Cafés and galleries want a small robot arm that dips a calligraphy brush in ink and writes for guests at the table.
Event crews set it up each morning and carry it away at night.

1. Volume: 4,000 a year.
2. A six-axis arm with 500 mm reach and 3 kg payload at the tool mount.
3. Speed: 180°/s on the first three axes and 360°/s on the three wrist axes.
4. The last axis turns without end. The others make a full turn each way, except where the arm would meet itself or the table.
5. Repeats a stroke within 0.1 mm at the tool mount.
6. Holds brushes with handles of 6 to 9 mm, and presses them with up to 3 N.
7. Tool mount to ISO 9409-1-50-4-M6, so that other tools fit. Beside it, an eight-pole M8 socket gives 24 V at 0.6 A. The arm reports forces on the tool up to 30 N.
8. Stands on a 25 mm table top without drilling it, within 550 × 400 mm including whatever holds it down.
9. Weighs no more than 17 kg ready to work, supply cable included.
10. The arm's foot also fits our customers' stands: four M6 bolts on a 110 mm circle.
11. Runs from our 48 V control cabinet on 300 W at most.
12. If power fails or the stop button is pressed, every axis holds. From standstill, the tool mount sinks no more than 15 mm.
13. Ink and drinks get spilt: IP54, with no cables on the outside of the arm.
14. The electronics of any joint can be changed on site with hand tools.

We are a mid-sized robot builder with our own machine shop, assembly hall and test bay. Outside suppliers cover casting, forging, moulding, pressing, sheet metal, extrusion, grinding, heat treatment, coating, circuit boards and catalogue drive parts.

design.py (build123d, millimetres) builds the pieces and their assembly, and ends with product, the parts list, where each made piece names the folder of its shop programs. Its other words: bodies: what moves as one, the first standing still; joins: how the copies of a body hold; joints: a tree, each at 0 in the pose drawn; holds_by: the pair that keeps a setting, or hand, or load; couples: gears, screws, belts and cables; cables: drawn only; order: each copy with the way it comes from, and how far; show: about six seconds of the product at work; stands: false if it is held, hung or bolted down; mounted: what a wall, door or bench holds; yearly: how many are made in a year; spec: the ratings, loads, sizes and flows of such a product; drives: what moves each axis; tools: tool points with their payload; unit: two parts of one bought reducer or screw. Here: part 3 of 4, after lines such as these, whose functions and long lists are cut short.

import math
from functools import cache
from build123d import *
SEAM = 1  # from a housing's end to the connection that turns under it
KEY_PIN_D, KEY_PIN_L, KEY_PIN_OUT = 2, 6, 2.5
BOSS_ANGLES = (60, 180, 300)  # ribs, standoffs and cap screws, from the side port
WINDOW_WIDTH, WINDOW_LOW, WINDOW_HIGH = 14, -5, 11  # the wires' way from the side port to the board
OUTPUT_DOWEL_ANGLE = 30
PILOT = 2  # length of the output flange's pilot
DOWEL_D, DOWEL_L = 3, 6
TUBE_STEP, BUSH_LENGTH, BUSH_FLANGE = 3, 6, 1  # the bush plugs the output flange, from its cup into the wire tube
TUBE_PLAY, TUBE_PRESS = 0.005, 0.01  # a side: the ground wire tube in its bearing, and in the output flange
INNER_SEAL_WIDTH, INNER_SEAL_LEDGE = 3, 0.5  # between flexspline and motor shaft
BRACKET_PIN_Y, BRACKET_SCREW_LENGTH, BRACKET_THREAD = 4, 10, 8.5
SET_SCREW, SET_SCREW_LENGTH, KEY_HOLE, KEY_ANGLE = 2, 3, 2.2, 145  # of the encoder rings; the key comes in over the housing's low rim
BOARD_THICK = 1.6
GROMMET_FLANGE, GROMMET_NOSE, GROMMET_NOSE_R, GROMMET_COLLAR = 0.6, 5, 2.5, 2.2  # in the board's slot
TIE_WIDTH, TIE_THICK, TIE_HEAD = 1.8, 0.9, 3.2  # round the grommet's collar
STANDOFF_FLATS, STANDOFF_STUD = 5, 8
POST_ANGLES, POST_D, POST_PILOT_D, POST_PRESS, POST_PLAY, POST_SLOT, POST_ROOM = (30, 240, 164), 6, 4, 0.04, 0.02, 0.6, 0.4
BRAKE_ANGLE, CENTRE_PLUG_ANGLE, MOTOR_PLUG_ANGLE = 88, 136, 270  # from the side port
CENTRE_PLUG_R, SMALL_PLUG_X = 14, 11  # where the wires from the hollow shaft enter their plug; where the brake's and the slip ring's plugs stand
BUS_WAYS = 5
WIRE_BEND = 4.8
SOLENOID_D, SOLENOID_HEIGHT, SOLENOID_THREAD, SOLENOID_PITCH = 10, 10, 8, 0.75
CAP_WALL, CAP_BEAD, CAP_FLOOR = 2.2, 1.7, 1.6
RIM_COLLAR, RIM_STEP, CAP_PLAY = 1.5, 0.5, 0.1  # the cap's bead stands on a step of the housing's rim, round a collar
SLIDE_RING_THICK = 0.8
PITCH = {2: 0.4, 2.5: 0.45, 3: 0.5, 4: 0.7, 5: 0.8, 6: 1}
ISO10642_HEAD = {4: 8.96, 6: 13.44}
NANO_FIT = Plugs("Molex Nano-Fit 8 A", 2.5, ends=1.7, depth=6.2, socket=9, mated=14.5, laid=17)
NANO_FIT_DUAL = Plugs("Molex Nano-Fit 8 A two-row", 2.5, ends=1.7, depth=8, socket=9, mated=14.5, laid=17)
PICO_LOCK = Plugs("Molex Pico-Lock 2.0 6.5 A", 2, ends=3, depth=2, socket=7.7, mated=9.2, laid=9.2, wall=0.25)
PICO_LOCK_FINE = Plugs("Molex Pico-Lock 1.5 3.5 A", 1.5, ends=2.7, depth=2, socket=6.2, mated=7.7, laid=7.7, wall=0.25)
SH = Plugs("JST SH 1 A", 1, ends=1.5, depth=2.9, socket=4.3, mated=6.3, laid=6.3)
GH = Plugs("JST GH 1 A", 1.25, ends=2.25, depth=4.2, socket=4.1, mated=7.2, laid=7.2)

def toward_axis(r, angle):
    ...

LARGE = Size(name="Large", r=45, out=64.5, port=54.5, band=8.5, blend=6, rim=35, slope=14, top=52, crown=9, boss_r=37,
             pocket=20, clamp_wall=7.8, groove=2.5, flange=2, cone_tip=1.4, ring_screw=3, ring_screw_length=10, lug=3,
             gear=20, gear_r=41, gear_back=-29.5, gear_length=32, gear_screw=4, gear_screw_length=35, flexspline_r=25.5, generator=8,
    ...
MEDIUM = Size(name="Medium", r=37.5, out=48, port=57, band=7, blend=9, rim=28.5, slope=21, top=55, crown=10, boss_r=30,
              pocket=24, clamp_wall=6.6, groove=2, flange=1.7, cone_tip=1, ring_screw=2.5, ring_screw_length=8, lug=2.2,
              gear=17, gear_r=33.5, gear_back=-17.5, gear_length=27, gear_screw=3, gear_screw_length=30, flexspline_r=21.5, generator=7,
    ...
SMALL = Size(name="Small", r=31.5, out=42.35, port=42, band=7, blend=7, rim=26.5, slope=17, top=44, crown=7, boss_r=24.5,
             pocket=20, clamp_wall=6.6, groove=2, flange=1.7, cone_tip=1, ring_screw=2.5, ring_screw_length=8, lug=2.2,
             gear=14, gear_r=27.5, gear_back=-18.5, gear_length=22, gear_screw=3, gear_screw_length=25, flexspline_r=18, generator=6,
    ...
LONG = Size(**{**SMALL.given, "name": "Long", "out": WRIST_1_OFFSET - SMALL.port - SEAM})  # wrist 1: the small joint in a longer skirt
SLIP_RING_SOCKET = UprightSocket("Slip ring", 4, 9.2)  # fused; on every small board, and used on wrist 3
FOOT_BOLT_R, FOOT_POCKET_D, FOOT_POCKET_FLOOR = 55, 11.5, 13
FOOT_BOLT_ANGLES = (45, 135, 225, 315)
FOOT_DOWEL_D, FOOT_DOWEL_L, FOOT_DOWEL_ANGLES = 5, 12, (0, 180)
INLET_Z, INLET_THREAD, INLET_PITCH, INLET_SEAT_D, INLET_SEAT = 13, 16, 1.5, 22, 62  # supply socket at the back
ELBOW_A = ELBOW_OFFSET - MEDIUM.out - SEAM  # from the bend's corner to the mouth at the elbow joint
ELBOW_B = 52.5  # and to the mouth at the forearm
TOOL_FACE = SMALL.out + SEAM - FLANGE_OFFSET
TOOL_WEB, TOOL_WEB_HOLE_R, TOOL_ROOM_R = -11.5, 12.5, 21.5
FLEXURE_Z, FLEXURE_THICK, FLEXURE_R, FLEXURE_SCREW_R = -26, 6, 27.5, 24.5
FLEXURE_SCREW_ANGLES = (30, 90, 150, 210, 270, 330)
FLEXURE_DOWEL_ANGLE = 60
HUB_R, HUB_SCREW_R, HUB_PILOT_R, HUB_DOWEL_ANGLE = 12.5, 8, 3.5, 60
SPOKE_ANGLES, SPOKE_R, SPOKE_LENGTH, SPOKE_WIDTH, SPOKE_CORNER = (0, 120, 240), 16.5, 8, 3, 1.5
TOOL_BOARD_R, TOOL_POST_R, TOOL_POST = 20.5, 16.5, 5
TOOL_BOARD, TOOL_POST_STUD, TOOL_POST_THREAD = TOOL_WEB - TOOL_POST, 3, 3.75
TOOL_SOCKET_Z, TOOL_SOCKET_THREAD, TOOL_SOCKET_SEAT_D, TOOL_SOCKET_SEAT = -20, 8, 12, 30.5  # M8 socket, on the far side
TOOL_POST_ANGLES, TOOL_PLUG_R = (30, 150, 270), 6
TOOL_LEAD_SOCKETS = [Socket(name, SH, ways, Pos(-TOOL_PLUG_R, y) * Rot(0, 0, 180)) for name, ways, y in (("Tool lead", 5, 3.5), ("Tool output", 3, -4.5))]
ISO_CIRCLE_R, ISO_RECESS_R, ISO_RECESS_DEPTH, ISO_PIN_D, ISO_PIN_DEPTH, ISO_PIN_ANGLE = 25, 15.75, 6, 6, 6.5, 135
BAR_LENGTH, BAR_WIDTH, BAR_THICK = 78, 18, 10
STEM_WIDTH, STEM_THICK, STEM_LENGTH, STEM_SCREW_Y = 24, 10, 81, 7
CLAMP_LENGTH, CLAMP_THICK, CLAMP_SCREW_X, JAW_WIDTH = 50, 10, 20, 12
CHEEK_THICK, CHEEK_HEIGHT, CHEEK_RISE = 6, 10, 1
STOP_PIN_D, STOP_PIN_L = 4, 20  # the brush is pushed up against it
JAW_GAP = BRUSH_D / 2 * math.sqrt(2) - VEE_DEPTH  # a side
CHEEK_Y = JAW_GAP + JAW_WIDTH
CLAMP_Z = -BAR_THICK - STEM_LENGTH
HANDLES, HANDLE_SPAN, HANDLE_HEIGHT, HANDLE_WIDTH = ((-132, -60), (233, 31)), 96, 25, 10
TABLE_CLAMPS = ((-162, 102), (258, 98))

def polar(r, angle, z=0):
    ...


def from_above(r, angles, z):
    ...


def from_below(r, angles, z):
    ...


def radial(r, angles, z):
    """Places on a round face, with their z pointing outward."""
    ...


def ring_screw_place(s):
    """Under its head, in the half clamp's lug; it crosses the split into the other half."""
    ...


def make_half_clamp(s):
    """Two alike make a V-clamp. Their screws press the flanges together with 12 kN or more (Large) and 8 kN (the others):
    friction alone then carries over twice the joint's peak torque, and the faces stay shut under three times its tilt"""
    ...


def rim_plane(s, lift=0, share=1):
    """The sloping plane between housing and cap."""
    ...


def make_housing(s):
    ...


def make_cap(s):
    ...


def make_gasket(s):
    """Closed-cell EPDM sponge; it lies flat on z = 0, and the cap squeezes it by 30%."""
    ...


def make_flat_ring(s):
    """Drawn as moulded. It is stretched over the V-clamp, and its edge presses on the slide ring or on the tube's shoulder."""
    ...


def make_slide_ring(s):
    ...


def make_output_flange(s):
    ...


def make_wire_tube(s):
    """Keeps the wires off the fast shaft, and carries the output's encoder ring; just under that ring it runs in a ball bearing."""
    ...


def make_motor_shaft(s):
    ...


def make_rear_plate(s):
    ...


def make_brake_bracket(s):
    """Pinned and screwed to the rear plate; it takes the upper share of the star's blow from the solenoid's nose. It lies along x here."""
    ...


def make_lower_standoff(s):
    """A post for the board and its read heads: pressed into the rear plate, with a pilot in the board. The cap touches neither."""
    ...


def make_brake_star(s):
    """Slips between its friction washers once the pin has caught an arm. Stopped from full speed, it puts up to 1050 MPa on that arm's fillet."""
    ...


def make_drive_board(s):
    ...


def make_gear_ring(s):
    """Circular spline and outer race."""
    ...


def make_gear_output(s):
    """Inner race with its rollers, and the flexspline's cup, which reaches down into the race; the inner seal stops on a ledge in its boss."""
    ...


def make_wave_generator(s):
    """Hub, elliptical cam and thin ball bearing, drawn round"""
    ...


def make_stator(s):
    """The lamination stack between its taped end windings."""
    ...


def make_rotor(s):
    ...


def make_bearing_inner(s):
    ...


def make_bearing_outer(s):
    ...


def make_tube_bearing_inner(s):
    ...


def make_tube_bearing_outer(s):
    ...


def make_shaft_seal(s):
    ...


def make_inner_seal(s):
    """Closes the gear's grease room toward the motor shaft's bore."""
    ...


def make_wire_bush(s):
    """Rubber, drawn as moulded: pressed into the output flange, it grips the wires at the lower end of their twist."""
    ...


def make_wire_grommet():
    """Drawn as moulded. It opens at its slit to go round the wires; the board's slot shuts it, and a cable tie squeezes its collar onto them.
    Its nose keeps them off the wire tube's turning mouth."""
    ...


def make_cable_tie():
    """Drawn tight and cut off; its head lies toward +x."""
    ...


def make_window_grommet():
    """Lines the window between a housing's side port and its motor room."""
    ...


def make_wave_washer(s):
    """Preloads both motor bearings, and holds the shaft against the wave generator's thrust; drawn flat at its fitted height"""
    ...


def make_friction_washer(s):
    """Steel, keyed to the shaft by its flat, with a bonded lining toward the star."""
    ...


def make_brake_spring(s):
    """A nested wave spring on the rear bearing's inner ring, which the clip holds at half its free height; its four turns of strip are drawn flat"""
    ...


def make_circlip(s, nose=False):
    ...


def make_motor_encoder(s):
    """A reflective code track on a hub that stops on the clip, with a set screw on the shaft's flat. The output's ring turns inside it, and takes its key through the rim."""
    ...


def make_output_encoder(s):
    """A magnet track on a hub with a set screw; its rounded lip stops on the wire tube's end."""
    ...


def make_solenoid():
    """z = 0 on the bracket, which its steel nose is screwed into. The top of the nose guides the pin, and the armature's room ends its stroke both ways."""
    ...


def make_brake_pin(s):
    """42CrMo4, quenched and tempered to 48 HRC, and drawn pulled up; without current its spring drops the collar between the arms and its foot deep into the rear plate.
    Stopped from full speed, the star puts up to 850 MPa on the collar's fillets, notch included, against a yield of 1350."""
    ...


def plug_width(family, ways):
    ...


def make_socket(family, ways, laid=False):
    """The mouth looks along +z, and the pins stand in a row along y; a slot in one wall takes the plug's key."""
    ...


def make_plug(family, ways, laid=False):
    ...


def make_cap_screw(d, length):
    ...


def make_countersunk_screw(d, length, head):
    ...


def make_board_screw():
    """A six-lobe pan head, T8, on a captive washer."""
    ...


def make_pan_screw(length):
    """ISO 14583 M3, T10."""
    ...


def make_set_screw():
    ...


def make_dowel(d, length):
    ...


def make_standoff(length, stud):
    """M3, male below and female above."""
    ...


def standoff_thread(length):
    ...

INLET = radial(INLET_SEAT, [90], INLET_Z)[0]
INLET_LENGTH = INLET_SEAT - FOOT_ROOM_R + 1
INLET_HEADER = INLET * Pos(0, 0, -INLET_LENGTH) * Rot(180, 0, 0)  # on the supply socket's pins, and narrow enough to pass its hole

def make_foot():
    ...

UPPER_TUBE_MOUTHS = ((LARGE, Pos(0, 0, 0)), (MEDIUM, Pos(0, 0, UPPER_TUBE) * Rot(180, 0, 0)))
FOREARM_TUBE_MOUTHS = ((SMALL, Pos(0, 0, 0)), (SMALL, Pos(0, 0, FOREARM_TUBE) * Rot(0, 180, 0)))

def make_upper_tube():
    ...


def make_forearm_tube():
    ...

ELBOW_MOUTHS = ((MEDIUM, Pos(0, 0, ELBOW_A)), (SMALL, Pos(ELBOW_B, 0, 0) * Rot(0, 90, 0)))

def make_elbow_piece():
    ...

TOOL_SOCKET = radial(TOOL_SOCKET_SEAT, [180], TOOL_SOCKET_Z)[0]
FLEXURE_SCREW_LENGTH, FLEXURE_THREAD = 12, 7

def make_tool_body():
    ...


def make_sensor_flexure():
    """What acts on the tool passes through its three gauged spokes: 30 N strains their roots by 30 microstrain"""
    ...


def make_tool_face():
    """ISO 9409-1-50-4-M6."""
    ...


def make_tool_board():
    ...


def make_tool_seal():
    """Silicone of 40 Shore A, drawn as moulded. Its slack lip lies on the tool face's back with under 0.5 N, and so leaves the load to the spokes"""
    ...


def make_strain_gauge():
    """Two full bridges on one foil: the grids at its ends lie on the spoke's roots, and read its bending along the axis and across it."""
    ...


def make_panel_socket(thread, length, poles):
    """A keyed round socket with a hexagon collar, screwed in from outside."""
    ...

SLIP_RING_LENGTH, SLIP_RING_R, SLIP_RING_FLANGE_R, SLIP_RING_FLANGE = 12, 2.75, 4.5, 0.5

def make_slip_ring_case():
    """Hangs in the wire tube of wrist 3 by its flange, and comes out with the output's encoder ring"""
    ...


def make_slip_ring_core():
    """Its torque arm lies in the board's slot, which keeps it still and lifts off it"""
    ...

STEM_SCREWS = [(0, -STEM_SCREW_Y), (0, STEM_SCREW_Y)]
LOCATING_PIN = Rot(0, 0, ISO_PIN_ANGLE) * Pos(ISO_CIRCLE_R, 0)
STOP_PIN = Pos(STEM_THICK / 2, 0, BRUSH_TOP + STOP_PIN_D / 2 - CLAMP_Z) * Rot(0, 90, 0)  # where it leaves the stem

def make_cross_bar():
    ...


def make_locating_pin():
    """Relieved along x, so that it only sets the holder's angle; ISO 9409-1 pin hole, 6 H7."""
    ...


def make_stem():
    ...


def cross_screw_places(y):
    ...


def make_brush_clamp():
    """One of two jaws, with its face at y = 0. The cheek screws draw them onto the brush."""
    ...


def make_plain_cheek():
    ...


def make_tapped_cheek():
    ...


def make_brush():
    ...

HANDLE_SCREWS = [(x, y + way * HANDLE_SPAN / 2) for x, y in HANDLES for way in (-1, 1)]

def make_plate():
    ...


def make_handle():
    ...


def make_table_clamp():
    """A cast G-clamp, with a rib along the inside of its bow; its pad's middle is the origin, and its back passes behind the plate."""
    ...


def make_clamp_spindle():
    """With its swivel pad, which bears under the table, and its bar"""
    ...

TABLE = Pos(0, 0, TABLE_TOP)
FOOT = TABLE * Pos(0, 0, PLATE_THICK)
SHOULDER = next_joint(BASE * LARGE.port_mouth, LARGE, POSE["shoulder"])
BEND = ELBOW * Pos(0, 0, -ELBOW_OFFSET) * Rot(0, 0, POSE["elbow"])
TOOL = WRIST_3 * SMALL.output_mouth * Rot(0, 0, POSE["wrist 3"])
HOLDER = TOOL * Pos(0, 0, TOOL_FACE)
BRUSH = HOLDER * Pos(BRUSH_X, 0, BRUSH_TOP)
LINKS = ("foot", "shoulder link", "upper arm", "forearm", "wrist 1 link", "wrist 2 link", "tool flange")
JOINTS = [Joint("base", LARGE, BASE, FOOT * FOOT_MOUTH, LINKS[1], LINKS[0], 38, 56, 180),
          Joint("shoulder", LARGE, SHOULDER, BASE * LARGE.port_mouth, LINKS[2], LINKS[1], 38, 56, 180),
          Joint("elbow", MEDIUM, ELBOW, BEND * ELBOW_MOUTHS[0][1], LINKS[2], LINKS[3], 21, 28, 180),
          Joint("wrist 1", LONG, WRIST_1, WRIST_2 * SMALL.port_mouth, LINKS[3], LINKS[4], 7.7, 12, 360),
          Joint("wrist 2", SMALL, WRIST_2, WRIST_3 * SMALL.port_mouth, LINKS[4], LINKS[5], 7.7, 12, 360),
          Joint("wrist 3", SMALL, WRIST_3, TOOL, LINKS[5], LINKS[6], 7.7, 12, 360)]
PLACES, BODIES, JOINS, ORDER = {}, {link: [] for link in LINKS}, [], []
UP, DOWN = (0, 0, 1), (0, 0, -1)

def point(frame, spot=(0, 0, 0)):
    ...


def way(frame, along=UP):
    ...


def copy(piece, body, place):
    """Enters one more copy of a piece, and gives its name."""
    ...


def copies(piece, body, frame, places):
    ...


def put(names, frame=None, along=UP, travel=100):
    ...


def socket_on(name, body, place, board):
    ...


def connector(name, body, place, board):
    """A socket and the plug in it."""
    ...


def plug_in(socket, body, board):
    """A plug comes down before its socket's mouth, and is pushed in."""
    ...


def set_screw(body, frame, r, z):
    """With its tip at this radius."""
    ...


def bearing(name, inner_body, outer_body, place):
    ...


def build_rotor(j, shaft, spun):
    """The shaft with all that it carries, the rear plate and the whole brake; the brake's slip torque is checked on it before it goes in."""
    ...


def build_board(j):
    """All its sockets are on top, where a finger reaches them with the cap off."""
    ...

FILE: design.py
def build_joint(j):
    """Enters a joint's pieces, and the steps that build it on the bench. The front bearing is pressed into the housing by its outer ring;
    its inner ring is held up through the seal's bore while the shaft is pressed in, and the seal follows from the gear's side.
    The wave generator is pressed on with the shaft's tail backed up, so that no force passes the balls."""
    s, size, at, out, spun = j.size, j.size.name, j.at, j.output, j.at * Rot(0, 0, KEY_ANGLE)
    housing, j.stator = copy(f"{j.shell.name} housing", j.link, at), copy(f"{size} stator", j.link, at)
    grommet = copy("Window grommet", j.link, at * radial(s.r, [0], (WINDOW_LOW + WINDOW_HIGH) / 2)[0])
    shaft, front = copy(f"{size} motor shaft", j.rotor, spun), bearing(f"{size} bearing", j.rotor, j.link, at * Pos(0, 0, s.front_bearing))
    seal = copy(f"{size} shaft seal", j.link, at * Pos(0, 0, s.gear_back))
    j.generator, j.flexspline = copy(f"{size} wave generator", j.rotor, spun), copy(f"{size} flexspline", j.output_link, out)
    clip = copy(f"{size} circlip" if s.nose_r == s.tail_r else f"{size} nose circlip", j.rotor, spun * Rot(0, 0, 20) * Pos(0, 0, s.nose_clip))
    inner_seal = copy(f"{size} inner seal", j.output_link, out * Pos(0, 0, s.inner_seal + INNER_SEAL_WIDTH) * Rot(180, 0, 0))
    flange, tube_copy, bush = (copy(piece, j.output_link, out) for piece in (f"{j.shell.name} output flange", f"{size} wire tube", f"{size} wire bush"))
    dowel = copy("Dowel", j.output_link, out * Pos(polar(s.output_circle_r, OUTPUT_DOWEL_ANGLE, s.gear_face - DOWEL_L / 2)))
    j.encoder, j.housing, j.flange = copy(f"{size} output encoder ring", j.output_link, spun), housing, flange
    JOINS.extend([[grommet, housing, "glue"], [front[1], housing, "press"], [j.stator, housing, "glue"], [front[0], shaft, "press"], [seal, housing, "press"],
                  [j.generator, shaft, "press"], [clip, shaft, "snap"], [inner_seal, j.flexspline, "press"], [tube_copy, flange, "press"], [bush, flange, "press"],
                  [dowel, flange, "press"]])
    return {"group": j.name + " joint", "steps": [
        put(housing), put(grommet, at, (1, 0, 0), 40), put(front, at), put(j.stator, at),
        build_rotor(j, shaft, spun), put("@" + j.rotor, at, travel=120),
        put(copies(f"{size} cap standoff", j.link, at, from_above(s.boss_r, BOSS_ANGLES, s.plate_top)), at),
        put(seal, at, DOWN), put(j.generator, at, DOWN), put(clip, at, DOWN),
        put([copy(f"{size} circular spline", j.link, at), j.flexspline], at, DOWN),
        put(copies(f"{size} gear screw", j.link, at, from_below(s.boss_r, s.gear_angles, s.gear_front)), at, DOWN),
        put(inner_seal, at, DOWN),
        {"group": j.name + " output", "steps": [put(flange), put(tube_copy, at), put(bush, at, DOWN), put(dowel, at), slide_ring_on(j), key_pin(s, j.output_link, j.mouth, flange)]},
        put(f"@{j.name} output", at, DOWN, 140),
        put(copies(f"{size} output screw", j.output_link, out, from_below(s.output_circle_r, s.output_angles, s.web)), at, DOWN),
        put(j.encoder, at), set_screw(j.output_link, spun, s.tube_r - TUBE_PLAY, s.output_set_screw),
        build_board(j), put(f"@{j.name} board", at),
        put(copies("Board screw", j.link, at, from_above(s.boss_r, POST_ANGLES, s.board_top)), at),
        *(fit_slip_ring(j) if j is JOINTS[-1] else fit_shaft_lead(j)),
        *(plug_in(socket, j.link, at * Pos(0, 0, s.board_top)) for socket in (s.motor_socket, s.brake_socket))]}


def fit_shaft_lead(j):
    """The lead through the hollow shaft belongs to its joint: it is threaded, pinned into its plug and tested on the bench, and stays in when the joint is changed."""
    top = j.at * Pos(0, 0, j.size.board_top)
    grommet = copy("Wire grommet", j.link, j.at * Pos(0, 0, j.size.board))
    tie = copy("Cable tie", j.link, top * Rot(0, 0, CENTRE_PLUG_ANGLE + 180) * Pos(0, 0, GROMMET_FLANGE + (GROMMET_COLLAR - TIE_WIDTH) / 2))
    JOINS.extend([[grommet, j.board, "snap"], [tie, grommet, "tie"]])
    return [plug_in(j.size.centre_socket, j.link, top), put(grommet, j.at, travel=30), {"put": [tie], "in_place": "tied"}]


def fit_slip_ring(j):
    slip_ring = [copy("Slip ring case", j.output_link, j.output), copy("Slip ring core", j.link, j.at)]
    JOINS.append([slip_ring[0], j.encoder, "glue"])
    return [put(slip_ring, j.at, travel=40), plug_in(SLIP_RING_SOCKET, j.link, j.at * Pos(0, 0, j.size.board_top))]


def key_pin(s, body, mouth, flange):
    pin = copy("Key pin", body, mouth * Pos(s.key_r, 0, s.face - KEY_PIN_OUT))
    JOINS.append([pin, flange, "press"])
    return put(pin, mouth, DOWN, 20)


def close_connection(s, body, mouth, flanges):
    """The V-clamp, and the flat ring that is stretched over it. That is slipped on before the parts meet, and rolled into place last"""
    sides = [mouth, mouth * Rot(0, 0, 180)]
    halves = [copy(f"{s.name} half clamp", body, side) for side in sides]
    JOINS.extend([half, flange, "clamp"] for half in halves for flange in flanges)
    return [*(put(half, side, (0, 1, 0), s.r + 5) for half, side in zip(halves, sides)),
            *(put(copy(f"Ring screw M{s.ring_screw}", body, side * ring_screw_place(s)), side, (0, 1, 0), 40) for side in sides),
            {"put": [copy(f"{s.name} flat ring", body, mouth)], "in_place": "opened"}]


def slide_ring_on(j):
    return put(copy(f"{j.size.name} slide ring", j.output_link, j.mouth * Pos(0, 0, SEAM - SLIDE_RING_THICK)), j.at, DOWN, 40)


def close_cap(j):
    s = j.size
    return [plug_in(s.port_socket, j.link, j.at * Pos(0, 0, s.board_top)),
            put(copy(f"{s.name} gasket", j.link, j.at * Location(rim_plane(s, RIM_COLLAR)) * Pos(0.2, 0, 0)), j.at, travel=50), put(copy(f"{s.name} cap", j.link, j.at), j.at, travel=50),
            put(copies("Cap screw", j.link, j.at, from_above(s.boss_r, BOSS_ANGLES, s.cap_boss + CAP_FLOOR)), j.at, travel=30)]


def build_tube(piece, body, frame, mouths):
    tube_copy = copy(piece, body, frame)
    return {"group": piece, "steps": [put(tube_copy), *(key_pin(s, body, frame * mouth, tube_copy) for s, mouth in mouths)]}


TOOL_BOARD_PLACE = TOOL * Pos(0, 0, TOOL_BOARD) * Rot(180, 0, 0)
TOOL_BOARD_TOP = TOOL_BOARD - BOARD_THICK


def build_tool_flange():
    link, hub = LINKS[6], FLEXURE_Z - FLEXURE_THICK
    body, flexure, board = copy("Tool body", link, TOOL), copy("Sensor flexure", link, TOOL), copy("Tool board", link, TOOL_BOARD_PLACE)
    gauges = copies("Strain gauge", link, TOOL, [Rot(0, 0, angle) * Pos(SPOKE_R, 0, FLEXURE_Z) for angle in SPOKE_ANGLES])
    dowels = copies("Dowel", link, TOOL, [Pos(polar(FLEXURE_SCREW_R, FLEXURE_DOWEL_ANGLE, FLEXURE_Z - DOWEL_L / 2)), Pos(polar(HUB_SCREW_R, HUB_DOWEL_ANGLE, hub - DOWEL_L / 2))])
    seal, top = copy("Tool seal", link, TOOL), TOOL_BOARD_PLACE * Pos(0, 0, BOARD_THICK)
    JOINS.extend([*([gauge, flexure, "glue"] for gauge in gauges), *([pin, flexure, "press"] for pin in dowels), [seal, body, "press"]])
    return {"group": "tool flange", "steps": [
        put(body), put(copy("Tool socket", link, TOOL * TOOL_SOCKET), TOOL * TOOL_SOCKET, travel=20),
        put(copies("Tool standoff", link, TOOL, from_below(TOOL_POST_R, TOOL_POST_ANGLES, TOOL_WEB)), TOOL, DOWN),
        {"group": "tool board", "steps": [
            put(board), put(connector("Light bus", link, TOOL * Pos(0, 0, TOOL_BOARD), board), TOOL),
            put([socket_on(socket.name, link, top * socket.place, board) for socket in TOOL_LEAD_SOCKETS], TOOL, DOWN),
            *(put(connector("Gauge", link, TOOL * Rot(0, 0, angle) * from_below(SPOKE_R, [0], TOOL_BOARD_TOP)[0], board), TOOL, DOWN) for angle in SPOKE_ANGLES)]},
        put("@tool board", TOOL, DOWN),
        put(copies("Tool board screw", link, TOOL, from_below(TOOL_POST_R, TOOL_POST_ANGLES, TOOL_BOARD_TOP)), TOOL, DOWN),
        *(plug_in(socket, link, top) for socket in TOOL_LEAD_SOCKETS),
        {"group": "force sensor", "steps": [put(flexure), put([*gauges, dowels[0]], TOOL), put(dowels[1], TOOL, DOWN)]},
        put("@force sensor", TOOL, DOWN),
        put(copies("Flexure screw", link, TOOL, from_below(FLEXURE_SCREW_R, FLEXURE_SCREW_ANGLES, hub)), TOOL, DOWN),
        put(seal, TOOL, DOWN),
        put(copy("Tool face", link, TOOL), TOOL, DOWN),
        put(copies("Countersunk screw", link, TOOL, from_below(HUB_SCREW_R, SPOKE_ANGLES, TOOL_FACE + ISO_RECESS_DEPTH)), TOOL, DOWN)]}


def build_holder():
    link, at = LINKS[6], HOLDER * Pos(0, 0, CLAMP_Z)
    bar, stem, brush = copy("Cross bar", link, HOLDER), copy("Stem", link, at), copy("Brush", link, BRUSH)
    locating_pin, stop_pin = copy("Locating pin", link, HOLDER * LOCATING_PIN), copy("Stop pin", link, at * STOP_PIN * Pos(0, 0, -STEM_THICK))
    jaws = copies("Brush clamp", link, at, [Pos(0, JAW_GAP, 0), Pos(0, -JAW_GAP, -CLAMP_THICK) * Rot(180, 0, 0)])
    JOINS.extend([[locating_pin, bar, "press"], [stop_pin, stem, "press"], *([brush, jaw, "clamp"] for jaw in jaws)])
    return [{"group": "brush holder", "steps": [
        put(bar), put(locating_pin, at), put(stem, at, DOWN), put(stop_pin, at, (1, 0, 0), 30),
        put(copies("Stem screw", link, HOLDER, [Pos(x, y, PILOT) for x, y in STEM_SCREWS]), at),
        put(jaws, at, DOWN),
        put(copies("Clamp screw", link, at, [Pos(x, y, -CLAMP_THICK) * Rot(180, 0, 0) for x, y in STEM_SCREWS]), at, DOWN)]},
        put("@brush holder", at, DOWN, 30),
        put(copies("Bar screw", link, HOLDER, from_below(ISO_CIRCLE_R, (90, 270), -BAR_THICK)), at, DOWN, 30),
        put(brush, at, DOWN),
        put(copy("Tapped cheek", link, at * Pos(0, CHEEK_Y, 0)), at, (0, 1, 0), 30),
        put(copy("Plain cheek", link, at * Pos(0, -CHEEK_Y - CHEEK_THICK, 0)), at, (0, -1, 0), 30),
        put(copies("Cheek screw", link, at, cross_screw_places(-CHEEK_Y - CHEEK_THICK)), at, (0, -1, 0), 50)]

def build_robot():
    """From the plate outward. Each lead is fed in by the next side port as two parts meet; it is plugged in from above, and the caps go on before the holder and the table clamps."""
    base, shoulder, elbow = JOINTS[:3]
    world, upper, fore = TABLE, SHOULDER * LARGE.port_mouth, BEND * ELBOW_MOUTHS[1][1]
    plate, inlet = copy("Plate", LINKS[0], world), copy("Supply socket", LINKS[0], FOOT * INLET)
    pins = copies("Foot dowel", LINKS[0], FOOT, from_above(FOOT_BOLT_R, FOOT_DOWEL_ANGLES, -FOOT_DOWEL_L / 2))
    JOINS.extend([pin, plate, "press"] for pin in pins)
    steps = [put(plate), put(pins, world), put(copies("Handle", LINKS[0], FOOT, [Pos(x, y) for x, y in HANDLES]), world),
             put(copies("Countersunk screw", LINKS[0], world, [Pos(x, y) * Rot(180, 0, 0) for x, y in HANDLE_SCREWS]), world, DOWN, 20),
             put(copy("Foot", LINKS[0], FOOT), world), put(copies("Foot bolt", LINKS[0], FOOT, from_above(FOOT_BOLT_R, FOOT_BOLT_ANGLES, FOOT_POCKET_FLOOR)), world),
             {"group": "supply socket", "steps": [put(inlet), put(socket_on("Heavy bus", LINKS[0], FOOT * INLET_HEADER, inlet), INLET_HEADER)]},
             put("@supply socket", INLET, travel=40), {"put": [copy("Heavy bus plug", LINKS[0], FOOT * INLET_HEADER)], "path": [[0, -30, 0], [0, 0, 100]]}]
    waiting = "Foot-1"  # the flange that the next part is clamped to
    for j in JOINTS:
        steps.append(build_joint(j))
        if j in (base, shoulder):
            steps += [put(f"@{j.name} joint", j.mouth, travel=40), *close_connection(LARGE, j.output_link, j.mouth, (waiting, j.flange))]
            waiting = j.housing
        else:
            steps += [put(f"@{j.name} joint", j.at, (-1, 0, 0), 40), *close_connection(j.size, j.link, j.at * j.size.port_mouth, (waiting, j.housing))]
            waiting = j.flange
        if j is shoulder:
            steps += [build_tube("Upper tube", j.link, upper, UPPER_TUBE_MOUTHS), put("@Upper tube", upper, travel=40),
                      *close_connection(LARGE, j.link, upper, (waiting, "Upper tube-1"))]
            waiting = "Upper tube-1"
        if j is elbow:
            bend = copy("Elbow piece", j.output_link, BEND)
            steps += [put(bend, j.mouth, DOWN, 40), *close_connection(MEDIUM, j.output_link, j.mouth, (waiting, bend)),
                      build_tube("Forearm tube", j.output_link, fore, FOREARM_TUBE_MOUTHS), put("@Forearm tube", fore, travel=40),
                      *close_connection(SMALL, j.output_link, fore, (bend, "Forearm tube-1"))]
            waiting = "Forearm tube-1"
    steps += [build_tool_flange(), put("@tool flange", TOOL, DOWN, 40), *close_connection(SMALL, LINKS[6], TOOL, (waiting, "Tool body-1"))]
    for j in JOINTS:
        steps += close_cap(j)
    steps += build_holder()
    for x, y in TABLE_CLAMPS:
        steps.append(put([copy(piece, LINKS[0], FOOT * Pos(x, y)) for piece in ("Table clamp", "Clamp spindle")], world, (0, 1, 0)))
    return steps


ORDER = build_robot()


def placed(piece, shape):
    return [place * shape for place in PLACES[piece]]


if __name__ == "__main__":
    assembly = Compound(children=[
        *placed("Plate", make_plate()),  # Plate
        *placed("Handle", make_handle()),  # Handle
        *placed("Table clamp", make_table_clamp()),  # Table clamp
        *placed("Clamp spindle", make_clamp_spindle()),  # Clamp spindle
        *placed("Foot", make_foot()),  # Foot
        *placed("Upper tube", make_upper_tube()),  # Upper tube
        *placed("Elbow piece", make_elbow_piece()),  # Elbow piece
        *placed("Forearm tube", make_forearm_tube()),  # Forearm tube
        *placed("Large housing", make_housing(LARGE)),  # Large housing
        *placed("Large cap", make_cap(LARGE)),  # Large cap
        *placed("Large gasket", make_gasket(LARGE)),  # Large gasket
        *placed("Large flat ring", make_flat_ring(LARGE)),  # Large flat ring
        *placed("Large slide ring", make_slide_ring(LARGE)),  # Large slide ring
        *placed("Large half clamp", make_half_clamp(LARGE)),  # Large half clamp
        *placed("Large output flange", make_output_flange(LARGE)),  # Large output flange
        *placed("Large wire tube", make_wire_tube(LARGE)),  # Large wire tube
        *placed("Large motor shaft", make_motor_shaft(LARGE)),  # Large motor shaft
        *placed("Large rear plate", make_rear_plate(LARGE)),  # Large rear plate
        *placed("Large brake star", make_brake_star(LARGE)),  # Large brake star
        *placed("Large brake bracket", make_brake_bracket(LARGE)),  # Large brake bracket
        *placed("Large drive board", make_drive_board(LARGE)),  # Large drive board
        *placed("Large wave generator", make_wave_generator(LARGE)),  # Large wave generator
        *placed("Large stator", make_stator(LARGE)),  # Large stator
        *placed("Large rotor", make_rotor(LARGE)),  # Large rotor
        *placed("Large shaft seal", make_shaft_seal(LARGE)),  # Large shaft seal
        *placed("Large wire bush", make_wire_bush(LARGE)),  # Large wire bush
        *placed("Large wave washer", make_wave_washer(LARGE)),  # Large wave washer
        *placed("Large friction washer", make_friction_washer(LARGE)),  # Large friction washer
        *placed("Large brake spring", make_brake_spring(LARGE)),  # Large brake spring
        *placed("Large circlip", make_circlip(LARGE)),  # Large circlip
        *placed("Large brake pin", make_brake_pin(LARGE)),  # Large brake pin
        *placed("Large circular spline", make_gear_ring(LARGE)),  # Large circular spline
        *placed("Large flexspline", make_gear_output(LARGE)),  # Large flexspline
        *placed("Large bearing inner ring", make_bearing_inner(LARGE)),  # Large bearing inner ring
        *placed("Large bearing outer ring", make_bearing_outer(LARGE)),  # Large bearing outer ring
        *placed("Large tube bearing inner ring", make_tube_bearing_inner(LARGE)),  # Large tube bearing inner ring
        *placed("Large tube bearing outer ring", make_tube_bearing_outer(LARGE)),  # Large tube bearing outer ring
        *placed("Large inner seal", make_inner_seal(LARGE)),  # Large inner seal
        *placed("Large motor encoder ring", make_motor_encoder(LARGE)),  # Large motor encoder ring
        *placed("Large output encoder ring", make_output_encoder(LARGE)),  # Large output encoder ring
        *placed("Large brake solenoid", make_solenoid()),  # Large brake solenoid
        *placed("Large gear screw", make_cap_screw(LARGE.gear_screw, LARGE.gear_screw_length)),  # Large gear screw
        *placed("Large output screw", make_cap_screw(LARGE.output_screw, LARGE.output_screw_length)),  # Large output screw
        *placed("Large lower standoff", make_lower_standoff(LARGE)),  # Large lower standoff
        *placed("Large cap standoff", make_standoff(LARGE.cap_standoff, STANDOFF_STUD)),  # Large cap standoff
        *placed("Medium housing", make_housing(MEDIUM)),  # Medium housing
        *placed("Medium cap", make_cap(MEDIUM)),  # Medium cap
        *placed("Medium gasket", make_gasket(MEDIUM)),  # Medium gasket
        *placed("Medium flat ring", make_flat_ring(MEDIUM)),  # Medium flat ring
        *placed("Medium slide ring", make_slide_ring(MEDIUM)),  # Medium slide ring
        *placed("Medium half clamp", make_half_clamp(MEDIUM)),  # Medium half clamp
        *placed("Medium output flange", make_output_flange(MEDIUM)),  # Medium output flange
        *placed("Medium wire tube", make_wire_tube(MEDIUM)),  # Medium wire tube
        *placed("Medium motor shaft", make_motor_shaft(MEDIUM)),  # Medium motor shaft
        *placed("Medium rear plate", make_rear_plate(MEDIUM)),  # Medium rear plate
        *placed("Medium brake star", make_brake_star(MEDIUM)),  # Medium brake star
        *placed("Medium brake bracket", make_brake_bracket(MEDIUM)),  # Medium brake bracket
        *placed("Medium drive board", make_drive_board(MEDIUM)),  # Medium drive board
        *placed("Medium wave generator", make_wave_generator(MEDIUM)),  # Medium wave generator
        *placed("Medium stator", make_stator(MEDIUM)),  # Medium stator
        *placed("Medium rotor", make_rotor(MEDIUM)),  # Medium rotor
        *placed("Medium shaft seal", make_shaft_seal(MEDIUM)),  # Medium shaft seal
        *placed("Medium wire bush", make_wire_bush(MEDIUM)),  # Medium wire bush
        *placed("Medium wave washer", make_wave_washer(MEDIUM)),  # Medium wave washer
        *placed("Medium friction washer", make_friction_washer(MEDIUM)),  # Medium friction washer
        *placed("Medium brake spring", make_brake_spring(MEDIUM)),  # Medium brake spring
        *placed("Medium circlip", make_circlip(MEDIUM)),  # Medium circlip
        *placed("Medium brake pin", make_brake_pin(MEDIUM)),  # Medium brake pin
        *placed("Medium circular spline", make_gear_ring(MEDIUM)),  # Medium circular spline
        *placed("Medium flexspline", make_gear_output(MEDIUM)),  # Medium flexspline
        *placed("Medium bearing inner ring", make_bearing_inner(MEDIUM)),  # Medium bearing inner ring
        *placed("Medium bearing outer ring", make_bearing_outer(MEDIUM)),  # Medium bearing outer ring
        *placed("Medium tube bearing inner ring", make_tube_bearing_inner(MEDIUM)),  # Medium tube bearing inner ring
        *placed("Medium tube bearing outer ring", make_tube_bearing_outer(MEDIUM)),  # Medium tube bearing outer ring
        *placed("Medium inner seal", make_inner_seal(MEDIUM)),  # Medium inner seal
        *placed("Medium motor encoder ring", make_motor_encoder(MEDIUM)),  # Medium motor encoder ring
        *placed("Medium output encoder ring", make_output_encoder(MEDIUM)),  # Medium output encoder ring
        *placed("Medium brake solenoid", make_solenoid()),  # Medium brake solenoid
        *placed("Medium gear screw", make_cap_screw(MEDIUM.gear_screw, MEDIUM.gear_screw_length)),  # Medium gear screw
        *placed("Medium output screw", make_cap_screw(MEDIUM.output_screw, MEDIUM.output_screw_length)),  # Medium output screw
        *placed("Medium lower standoff", make_lower_standoff(MEDIUM)),  # Medium lower standoff
        *placed("Medium cap standoff", make_standoff(MEDIUM.cap_standoff, STANDOFF_STUD)),  # Medium cap standoff
        *placed("Small housing", make_housing(SMALL)),  # Small housing
        *placed("Small cap", make_cap(SMALL)),  # Small cap
        *placed("Small gasket", make_gasket(SMALL)),  # Small gasket
        *placed("Small flat ring", make_flat_ring(SMALL)),  # Small flat ring
        *placed("Small slide ring", make_slide_ring(SMALL)),  # Small slide ring
        *placed("Small half clamp", make_half_clamp(SMALL)),  # Small half clamp
        *placed("Small output flange", make_output_flange(SMALL)),  # Small output flange
        *placed("Small wire tube", make_wire_tube(SMALL)),  # Small wire tube
        *placed("Small motor shaft", make_motor_shaft(SMALL)),  # Small motor shaft
        *placed("Small rear plate", make_rear_plate(SMALL)),  # Small rear plate
        *placed("Small brake star", make_brake_star(SMALL)),  # Small brake star
        *placed("Small brake bracket", make_brake_bracket(SMALL)),  # Small brake bracket
        *placed("Small drive board", make_drive_board(SMALL)),  # Small drive board
        *placed("Small wave generator", make_wave_generator(SMALL)),  # Small wave generator
        *placed("Small stator", make_stator(SMALL)),  # Small stator
        *placed("Small rotor", make_rotor(SMALL)),  # Small rotor
        *placed("Small shaft seal", make_shaft_seal(SMALL)),  # Small shaft seal
        *placed("Small wire bush", make_wire_bush(SMALL)),  # Small wire bush
        *placed("Small wave washer", make_wave_washer(SMALL)),  # Small wave washer
        *placed("Small friction washer", make_friction_washer(SMALL)),  # Small friction washer
        *placed("Small brake spring", make_brake_spring(SMALL)),  # Small brake spring
        *placed("Small circlip", make_circlip(SMALL)),  # Small circlip
        *placed("Small brake pin", make_brake_pin(SMALL)),  # Small brake pin
        *placed("Small circular spline", make_gear_ring(SMALL)),  # Small circular spline
        *placed("Small flexspline", make_gear_output(SMALL)),  # Small flexspline
        *placed("Small bearing inner ring", make_bearing_inner(SMALL)),  # Small bearing inner ring
        *placed("Small bearing outer ring", make_bearing_outer(SMALL)),  # Small bearing outer ring
        *placed("Small tube bearing inner ring", make_tube_bearing_inner(SMALL)),  # Small tube bearing inner ring
        *placed("Small tube bearing outer ring", make_tube_bearing_outer(SMALL)),  # Small tube bearing outer ring
        *placed("Small inner seal", make_inner_seal(SMALL)),  # Small inner seal
        *placed("Small motor encoder ring", make_motor_encoder(SMALL)),  # Small motor encoder ring
        *placed("Small output encoder ring", make_output_encoder(SMALL)),  # Small output encoder ring
        *placed("Small brake solenoid", make_solenoid()),  # Small brake solenoid
        *placed("Small gear screw", make_cap_screw(SMALL.gear_screw, SMALL.gear_screw_length)),  # Small gear screw
        *placed("Small output screw", make_cap_screw(SMALL.output_screw, SMALL.output_screw_length)),  # Small output screw
        *placed("Small lower standoff", make_lower_standoff(SMALL)),  # Small lower standoff
        *placed("Small cap standoff", make_standoff(SMALL.cap_standoff, STANDOFF_STUD)),  # Small cap standoff
        *placed("Small nose circlip", make_circlip(SMALL, nose=True)),  # Small nose circlip
        *placed("Long housing", make_housing(LONG)),  # Long housing
        *placed("Long output flange", make_output_flange(LONG)),  # Long output flange
        *placed("Window grommet", make_window_grommet()),  # Window grommet
        *placed("Wire grommet", make_wire_grommet()),  # Wire grommet
        *placed("Cable tie", make_cable_tie()),  # Cable tie
        *placed("Tool body", make_tool_body()),  # Tool body
        *placed("Sensor flexure", make_sensor_flexure()),  # Sensor flexure
        *placed("Strain gauge", make_strain_gauge()),  # Strain gauge
        *placed("Tool face", make_tool_face()),  # Tool face
        *placed("Tool seal", make_tool_seal()),  # Tool seal
        *placed("Tool board", make_tool_board()),  # Tool board
        *placed("Slip ring case", make_slip_ring_case()),  # Slip ring case
        *placed("Slip ring core", make_slip_ring_core()),  # Slip ring core
        *placed("Cross bar", make_cross_bar()),  # Cross bar
        *placed("Locating pin", make_locating_pin()),  # Locating pin
        *placed("Stem", make_stem()),  # Stem
        *placed("Stop pin", make_dowel(STOP_PIN_D, STOP_PIN_L)),  # Stop pin
        *placed("Brush clamp", make_brush_clamp()),  # Brush clamp
        *placed("Plain cheek", make_plain_cheek()),  # Plain cheek
        *placed("Tapped cheek", make_tapped_cheek()),  # Tapped cheek
        *placed("Brush", make_brush()),  # Brush
        *placed("Light bus socket", make_socket(GH, 4)),  # Light bus socket
        *placed("Light bus plug", make_plug(GH, 4)),  # Light bus plug
        *placed("Light motor socket", make_socket(PICO_LOCK_FINE, 3, laid=True)),  # Light motor socket
        *placed("Light motor plug", make_plug(PICO_LOCK_FINE, 3, laid=True)),  # Light motor plug
        *placed("Light side-entry socket", make_socket(PICO_LOCK, BUS_WAYS, laid=True)),  # Light side-entry socket
        *placed("Light side-entry plug", make_plug(PICO_LOCK, BUS_WAYS, laid=True)),  # Light side-entry plug
        *placed("Heavy bus socket", make_socket(NANO_FIT_DUAL, 3)),  # Heavy bus socket
        *placed("Heavy bus plug", make_plug(NANO_FIT_DUAL, 3)),  # Heavy bus plug
        *placed("Heavy motor socket", make_socket(NANO_FIT, 3, laid=True)),  # Heavy motor socket
        *placed("Heavy motor plug", make_plug(NANO_FIT, 3, laid=True)),  # Heavy motor plug
        *placed("Heavy side-entry socket", make_socket(NANO_FIT, BUS_WAYS, laid=True)),  # Heavy side-entry socket
        *placed("Heavy side-entry plug", make_plug(NANO_FIT, BUS_WAYS, laid=True)),  # Heavy side-entry plug
        *placed("Slip ring socket", make_socket(SH, 4)),  # Slip ring socket
        *placed("Slip ring plug", make_plug(SH, 4)),  # Slip ring plug
        *placed("Brake socket", make_socket(SH, 2)),  # Brake socket
        *placed("Brake plug", make_plug(SH, 2)),  # Brake plug
        *placed("Tool lead socket", make_socket(SH, 5, laid=True)),  # Tool lead socket
        *placed("Tool lead plug", make_plug(SH, 5, laid=True)),  # Tool lead plug
        *placed("Tool output socket", make_socket(SH, 3, laid=True)),  # Tool output socket
        *placed("Tool output plug", make_plug(SH, 3, laid=True)),  # Tool output plug
        *placed("Gauge socket", make_socket(SH, 6)),  # Gauge socket
        *placed("Gauge plug", make_plug(SH, 6)),  # Gauge plug
        *placed("Supply socket", make_panel_socket(INLET_THREAD, INLET_LENGTH, 6)),  # Supply socket
        *placed("Tool socket", make_panel_socket(TOOL_SOCKET_THREAD, TOOL_SOCKET_SEAT - TOOL_ROOM_R, 8)),  # Tool socket
        *placed("Ring screw M3", make_cap_screw(3, LARGE.ring_screw_length)),  # Ring screw M3
        *placed("Ring screw M2.5", make_cap_screw(2.5, SMALL.ring_screw_length)),  # Ring screw M2.5
        *placed("Set screw", make_set_screw()),  # Set screw
        *placed("Cap screw", make_pan_screw(6)),  # Cap screw
        *placed("Board screw", make_board_screw()),  # Board screw
        *placed("Bracket screw", make_cap_screw(3, BRACKET_SCREW_LENGTH)),  # Bracket screw
        *placed("Flexure screw", make_cap_screw(3, FLEXURE_SCREW_LENGTH)),  # Flexure screw
        *placed("Tool standoff", make_standoff(TOOL_POST, TOOL_POST_STUD)),  # Tool standoff
        *placed("Dowel", make_dowel(DOWEL_D, DOWEL_L)),  # Dowel
        *placed("Key pin", make_dowel(KEY_PIN_D, KEY_PIN_L)),  # Key pin
        *placed("Foot dowel", make_dowel(FOOT_DOWEL_D, FOOT_DOWEL_L)),  # Foot dowel
        *placed("Foot bolt", make_cap_screw(6, 20)),  # Foot bolt
        *placed("Tool board screw", make_cap_screw(3, 5)),  # Tool board screw
        *placed("Clamp screw", make_cap_screw(4, 16)),  # Clamp screw
        *placed("Cheek screw", make_cap_screw(4, 40)),  # Cheek screw
        *placed("Countersunk screw", make_countersunk_screw(4, 16, ISO10642_HEAD[4])),  # Countersunk screw
        *placed("Stem screw", make_countersunk_screw(4, 20, ISO10642_HEAD[4])),  # Stem screw
        *placed("Bar screw", make_countersunk_screw(6, 16, ISO10642_HEAD[6])),  # Bar screw
    ])

# ================================================================ wiring
# Rail 48 V, 6.3 A at most (300 W): from the control box, which holds its fuse, its stop button's contactors and the braking resistor, through the supply socket in the foot,
#   whose shell earths the arm; then on a red and a black wire from board to board, by Nano-Fit plugs (8 A) and, on the wrists, Pico-Lock plugs (6.5 A), all pinned alike.
#   Wrist 3's board feeds the slip ring (1 A) and the tool board through a fuse of 0.75 A.
# Rails from step-down converters: 3.3 V, 0.2 A on each board, for its controllers, transceivers and sensors; 12 V, 0.6 A on each drive board, for the gates and the brake;
#   24 V, 0.6 A on the tool board, for the M8 socket.
# Stop: a fifth wire, orange, brings 48 V (0.5 mA a board) from ahead of the contactors, through a contact of the stop button, to every drive board. It alone feeds the enable
#   pin of the 12 V converter. So when the button is pressed or the wire breaks, the gates lose their supply and every brake falls in, whatever the controllers do
#   and however high a lowering load holds the rail. Controller and monitor both read the wire; the contactors open the rail as well.
# Second channel: on each drive board a monitor reads the output's encoder and two phase currents, checks them against the controller's,
#   answers on the bus by a transceiver of its own, and keeps the 12 V off unless all agree.
# Bus: an RS-485 pair, white and green, ended by 120 ohm on the tool board. It is twisted, but drawn side by side
# Motors (7 A, 4.4 A and 2.8 A peak): three half bridges of 100 V, 9 A MOSFETs on their board, by the yellow, green and blue leads to the motor plug (8 A; on the wrists 3.5 A).
# Brakes (12 V, 0.5 A to pull in, then pulsed down to 0.15 A): a low-side MOSFET with a free-wheeling diode; by the solenoid's two leads to the brake plug (1 A).
# Encoders: under each board, a reflective reader over the motor's code ring, and a magnetic sensor over the output's two-pole ring; they need no cable.
#   At each start the controller finds a pole of the rotor with the brake still in, and the output's ring tells it which one that is.
# Force sensor: two gauge bridges on each of three spokes, by three six-core flat leads to the tool board's converter. Tool socket: a five-core and a three-core lead to the tool board.
# The wires are finely stranded. The board's tied grommet and the bush in the output flange grip them on the axis; between the two they have 1 mm of slack,
#   and twist a turn each way, which takes up 0.4 of it.
# To change a board: take off its cap, pull its four plugs and its grommet, and take out three screws. To change a joint: pull the side port's plug on it and on its neighbour.
class BusWire:
    """pin: its place in a plug, in pitches; lane: its place where the five lie side by side; core: its place where they form a round bundle."""

    def __init__(self, d, finish, pin, lane, core):
        self.d, self.finish, self.pin, self.lane, self.core = d, finish, pin, lane, core


STOP_WIRE = BusWire(1, "orange plastic", 1, 1, polar(1.15, 0))
BUS_WIRES = (BusWire(1.5, "red plastic", -2, -2.25, polar(0.9, -76)), BusWire(1, "white plastic", -1, -1, polar(1.15, -152)),
             BusWire(1, "green plastic", 0, 0, polar(1.15, 152)), STOP_WIRE, BusWire(1.5, "black plastic", 2, 2.25, polar(0.9, 76)))
TOOL_WIRES = [(wire.finish, k - 1.5) for k, wire in enumerate(wire for wire in BUS_WIRES if wire is not STOP_WIRE)]  # the tool board drives nothing, and needs no stop wire
BRAKE_LEADS = (("red plastic", -0.5), ("black plastic", 0.5))
MOTOR_LEADS = (("yellow plastic", -1), ("green plastic", 0), ("blue plastic", 1))
LOOP_R = 6.8  # the side port's lead has 40 mm of slack in a loop beside the stator
TUBE_SLACK = ((80, 15), (120, -15), (160, 15))  # a wave in the upper tube: along it, and aside
FOOT_SLACK = ((-10, INLET_Z, (0, -1, 0)), (-28, INLET_Z + 18, UP), (-14, INLET_Z + 34, (0, 1, 0)), (0, INLET_Z + 50, UP))  # y, z and heading in the foot
TOOL_LOOP_R, TOOL_LOOP_SIDE = 4.6, 2.8  # the slip ring's leads have 45 mm of slack in the output flange's cup, and are plugged in before the tool flange goes on


def via(body, frame, spot, along):
    return [body, point(frame, spot), way(frame, along)]


def backward(run):
    return [[body, spot, [-v for v in along]] for body, spot, along in run[::-1]]


def plug_end(body, board, socket, pin):
    return via(body, board * socket.end, (0, pin * socket.family.pitch, socket.family.depth / 2), (1, 0, 0))


def through_shaft(j, wire):
    """From its plug, down through the grommet and the wire tube, and out of the output flange."""
    s, board, (x, y, _) = j.size, j.at * Pos(0, 0, j.size.board_top), wire.core
    top, collar, plug = board * toward_axis(0, CENTRE_PLUG_ANGLE), GROMMET_FLANGE + GROMMET_COLLAR, j.size.plugs.depth / 2
    crest = Vector(x - WIRE_BEND, (y + wire.lane) / 2, collar + WIRE_BEND)
    end = Vector(-CENTRE_PLUG_R, wire.pin * s.plugs.pitch, plug)
    slope = 2 * math.atan2(crest.Z - end.Z, crest.X - end.X)  # halfway through the S from the plug up to the arch
    bush = s.web - BUSH_FLANGE
    return [plug_end(j.link, board, s.centre_socket, wire.pin), via(j.link, top, (crest + end) / 2, Vector(math.cos(slope), (crest.Y - end.Y) / 8, math.sin(slope)).normalized()),
            via(j.link, top, crest, (1, 0, 0)), via(j.link, top, (x, y, collar), DOWN), via(j.link, top, (x, y, -BOARD_THICK - GROMMET_NOSE), DOWN),
            *(via(j.output_link, j.output, (y, -x, z), DOWN) for z in (bush + BUSH_LENGTH, bush))]


def through_port(j, wire):
    """From its plug, round toward the rim, down through the notches in board and rear plate, round the loop and out by the window."""
    s, bend, middle = j.size, LOOP_R - wire.lane, j.size.loop_top - LOOP_R
    r, plug, y = s.riser_r + 1, s.board_top + s.plugs.depth / 2, s.port_plug[1] + WIRE_BEND + 2.2 + wire.lane
    loop = [via(j.link, j.at * Rot(0, 0, math.degrees(round_it / r)), (r, 0, z), along)
            for round_it, z, along in ((LOOP_R, middle - bend, (0, 1, 0)), (LOOP_R + bend, middle, UP), (LOOP_R, middle + bend, (0, -1, 0)))]
    return [plug_end(j.link, j.at * Pos(0, 0, s.board_top), s.port_socket, wire.pin), via(j.link, j.at, (s.riser_r - 1.4, y, plug - 1), Vector(1, 0, -1).normalized()),
            via(j.link, j.at, (s.riser_r, y, plug - 4.5), DOWN), via(j.link, j.at, (s.riser_r, wire.lane, s.deck), DOWN), via(j.link, j.at, (s.riser_r, wire.lane, middle), DOWN),
            *loop, via(j.link, j.at, (s.r - 0.8, 0, middle + bend), (1, 0, 0))]


def arch(body, board, start, socket, pin):
    """A thin lead that rises from this spot over the board, and comes down into a top-entry plug."""
    end = (socket.place * Pos(0, pin * SH.pitch, SH.mated)).position
    across = Vector(end.X - start.X, end.Y - start.Y)
    return [via(body, board, start, UP), via(body, board, Vector(start.X, start.Y, max(start.Z, end.Z) + 3.2) + across / 2, across.normalized()), via(body, board, end, DOWN)]


def brake_lead(j, pin):
    s = j.size
    start = (s.brake_pin * Pos(pin, -SOLENOID_D / 4, s.bracket_top + SOLENOID_HEIGHT - s.board_top)).position
    return arch(j.link, j.at * Pos(0, 0, s.board_top), start, s.brake_socket, pin)


def motor_lead(j, pin):
    """From the winding, out over the stator's sleeve and straight up to its plug: it has no slack with which to reach the brake."""
    s, y, frame = j.size, pin * j.size.motor_plugs.pitch, j.at * Rot(0, 0, MOTOR_PLUG_ANGLE)
    bend, plug = (s.riser_r - s.lead_r) / 2, s.board_top + s.motor_plugs.depth / 2
    return [via(j.link, frame, *step) for step in (((s.lead_r, y, s.stator_high), UP), ((s.lead_r + bend, y, s.stator_high + bend), (1, 0, 0)),
                                                   ((s.riser_r, y, s.stator_high + 2 * bend), UP), ((s.riser_r, y, plug - WIRE_BEND), UP), ((s.plug_r, y, plug), (-1, 0, 0)))]


def slip_ring_leads(j, way_in_plug):
    """On its still side and on its turning side."""
    s, y, side, r = j.size, way_in_plug * 0.8, TOOL_LOOP_SIDE, TOOL_LOOP_R
    still = arch(j.link, j.at * Pos(0, 0, s.board_top), Vector(-y, 0, 3), SLIP_RING_SOCKET, way_in_plug)
    tool, plug = s.out + SEAM, TOOL_BOARD + GH.mated
    bush, pin = s.web - BUSH_FLANGE + tool, way_in_plug * GH.pitch
    steps = (((1.6, y, s.encoders - SLIP_RING_LENGTH + tool), DOWN), ((0, y, bush + BUSH_LENGTH), DOWN), ((0, y, bush), DOWN),
             ((side, y, bush - side), (1, 0, 0)), ((side + r - y, r, bush - side), (0, 1, 0)),
             ((0, 2 * r - y, bush - side - 0.5), (-1, 0, 0)), ((pin - side - r, r, plug + side), (0, -1, 0)), ((-side, pin, plug + side), (1, 0, 0)), ((0, pin, plug), DOWN))
    return still, [via(j.output_link, TOOL, *step) for step in steps]


def gauge_lead(angle):
    """To the plug behind the next spoke, so that it can be plugged in before the flexure is seated."""
    plug, spacing = TOOL_BOARD_TOP - SH.mated, 360 / len(SPOKE_ANGLES)
    steps = ((0, FLEXURE_Z + 0.45, (0, 1, 0)), (spacing / 2, plug - 1.1, (0, 1, 0)), (spacing - 4, plug - 1.1, (0, 1, 0)), (spacing, plug, UP))
    return [via(LINKS[6], TOOL * Rot(0, 0, angle + turn), (SPOKE_R, 0, z), along) for turn, z, along in steps]


def wiring():
    base, shoulder, elbow, wrist_1, wrist_2, wrist_3 = JOINTS
    cables = []
    for wire in BUS_WIRES:
        x, z = max(-1, min(wire.pin, 1)) * NANO_FIT_DUAL.pitch, math.copysign(NANO_FIT_DUAL.pitch / 2, wire.d - 1.2)  # the rail in one row, the signals in the other
        inlet = [via(LINKS[0], FOOT * INLET_HEADER, (z, x, NANO_FIT_DUAL.mated), UP), *(via(LINKS[0], FOOT, (wire.lane, y, z), along) for y, z, along in FOOT_SLACK)]
        bend = [via(LINKS[3], BEND, (0, wire.lane, ELBOW_A - MEDIUM.band - 12), DOWN), via(LINKS[3], BEND, (ELBOW_B - SMALL.band, wire.lane, 0), (1, 0, 0))]
        slack = [via(LINKS[2], SHOULDER, (x, y, LARGE.loop_top - wire.lane), (1, 0, 0)) for x, y in TUBE_SLACK]
        runs = [inlet + backward(through_shaft(base, wire)),
                through_port(base, wire) + backward(through_shaft(shoulder, wire)),
                through_port(shoulder, wire) + slack + backward(through_port(elbow, wire)),
                through_shaft(elbow, wire) + bend + backward(through_port(wrist_1, wire)),
                through_shaft(wrist_1, wire) + backward(through_port(wrist_2, wire)),
                through_shaft(wrist_2, wire) + backward(through_port(wrist_3, wire))]
        cables += [{"d": wire.d, "finish": wire.finish, "through": run} for run in runs]
    cables += [{"d": 0.8, "finish": finish, "through": run} for finish, pin in TOOL_WIRES for run in slip_ring_leads(wrist_3, pin)]
    cables += [{"d": 0.8, "finish": finish, "through": brake_lead(j, pin)} for j in JOINTS for finish, pin in BRAKE_LEADS]
    cables += [{"d": 1.3, "finish": finish, "through": motor_lead(j, pin)} for j in JOINTS for finish, pin in MOTOR_LEADS]
    cables += [{"d": 0.3, "finish": "orange plastic", "through": gauge_lead(angle)} for angle in SPOKE_ANGLES]
    cables += [{"d": d, "finish": "grey plastic", "through": [plug_end(LINKS[6], TOOL_BOARD_PLACE * Pos(0, 0, BOARD_THICK), socket, 0),
                                                              via(LINKS[6], TOOL, (-TOOL_ROOM_R, y, TOOL_SOCKET_Z), (-1, 0, 0))]}
               for socket, d, y in zip(TOOL_LEAD_SOCKETS, (1.8, 1.5), (-1, 1))]
    return cables


# ================================================================ the product
GREY, BLUE, BRIGHT, STEEL = "#6c6966 paint", "#a5c6e3 plastic", "aluminium", "steel"


def made(name, material, finish, **more):
    return {name: {"folder": name.lower().replace(" ", "_"), "material": material, "finish": finish, **more}}


def bought(name, sold_as, finish=STEEL, material=None, grams=None, **more):
    return {name: {"bought": sold_as, "finish": finish, **({"material": material, "grams": grams} if material else {}), **more}}


def thread(male, d, start, end, pitch=None):
    return {"male": male, "d": d, "pitch": pitch or PITCH[d], "from": list(start), "to": list(end)}


def standoff_piece(name, length, stud):
    return bought(name, f"hexagon standoff M3 x {length}, male-female", "nickel", "brass C360", round(0.14 * length + 0.4, 1),
                  threads=[thread(True, 3, (0, 0, 0), (0, 0, -stud)), thread(False, 3, (0, 0, length), (0, 0, length - standoff_thread(length)))])


def circlip_piece(name, shaft_r, thick):
    return bought(name, f"circlip DIN 471 {2 * shaft_r:g} x {thick}", "blackened steel", "spring steel", 0.7, flexible=True)


def connector_pieces(name, family, ways, entry="top"):
    sold_as = f"{family.name} keyed connector, {ways} ways a row, {entry} entry"
    grams = round(plug_width(family, ways) * family.depth * family.mated / 1500, 2)
    return {**bought(name + " socket", sold_as, "white plastic", "PA6", grams), **bought(name + " plug", sold_as, "white plastic", "PA6", grams)}
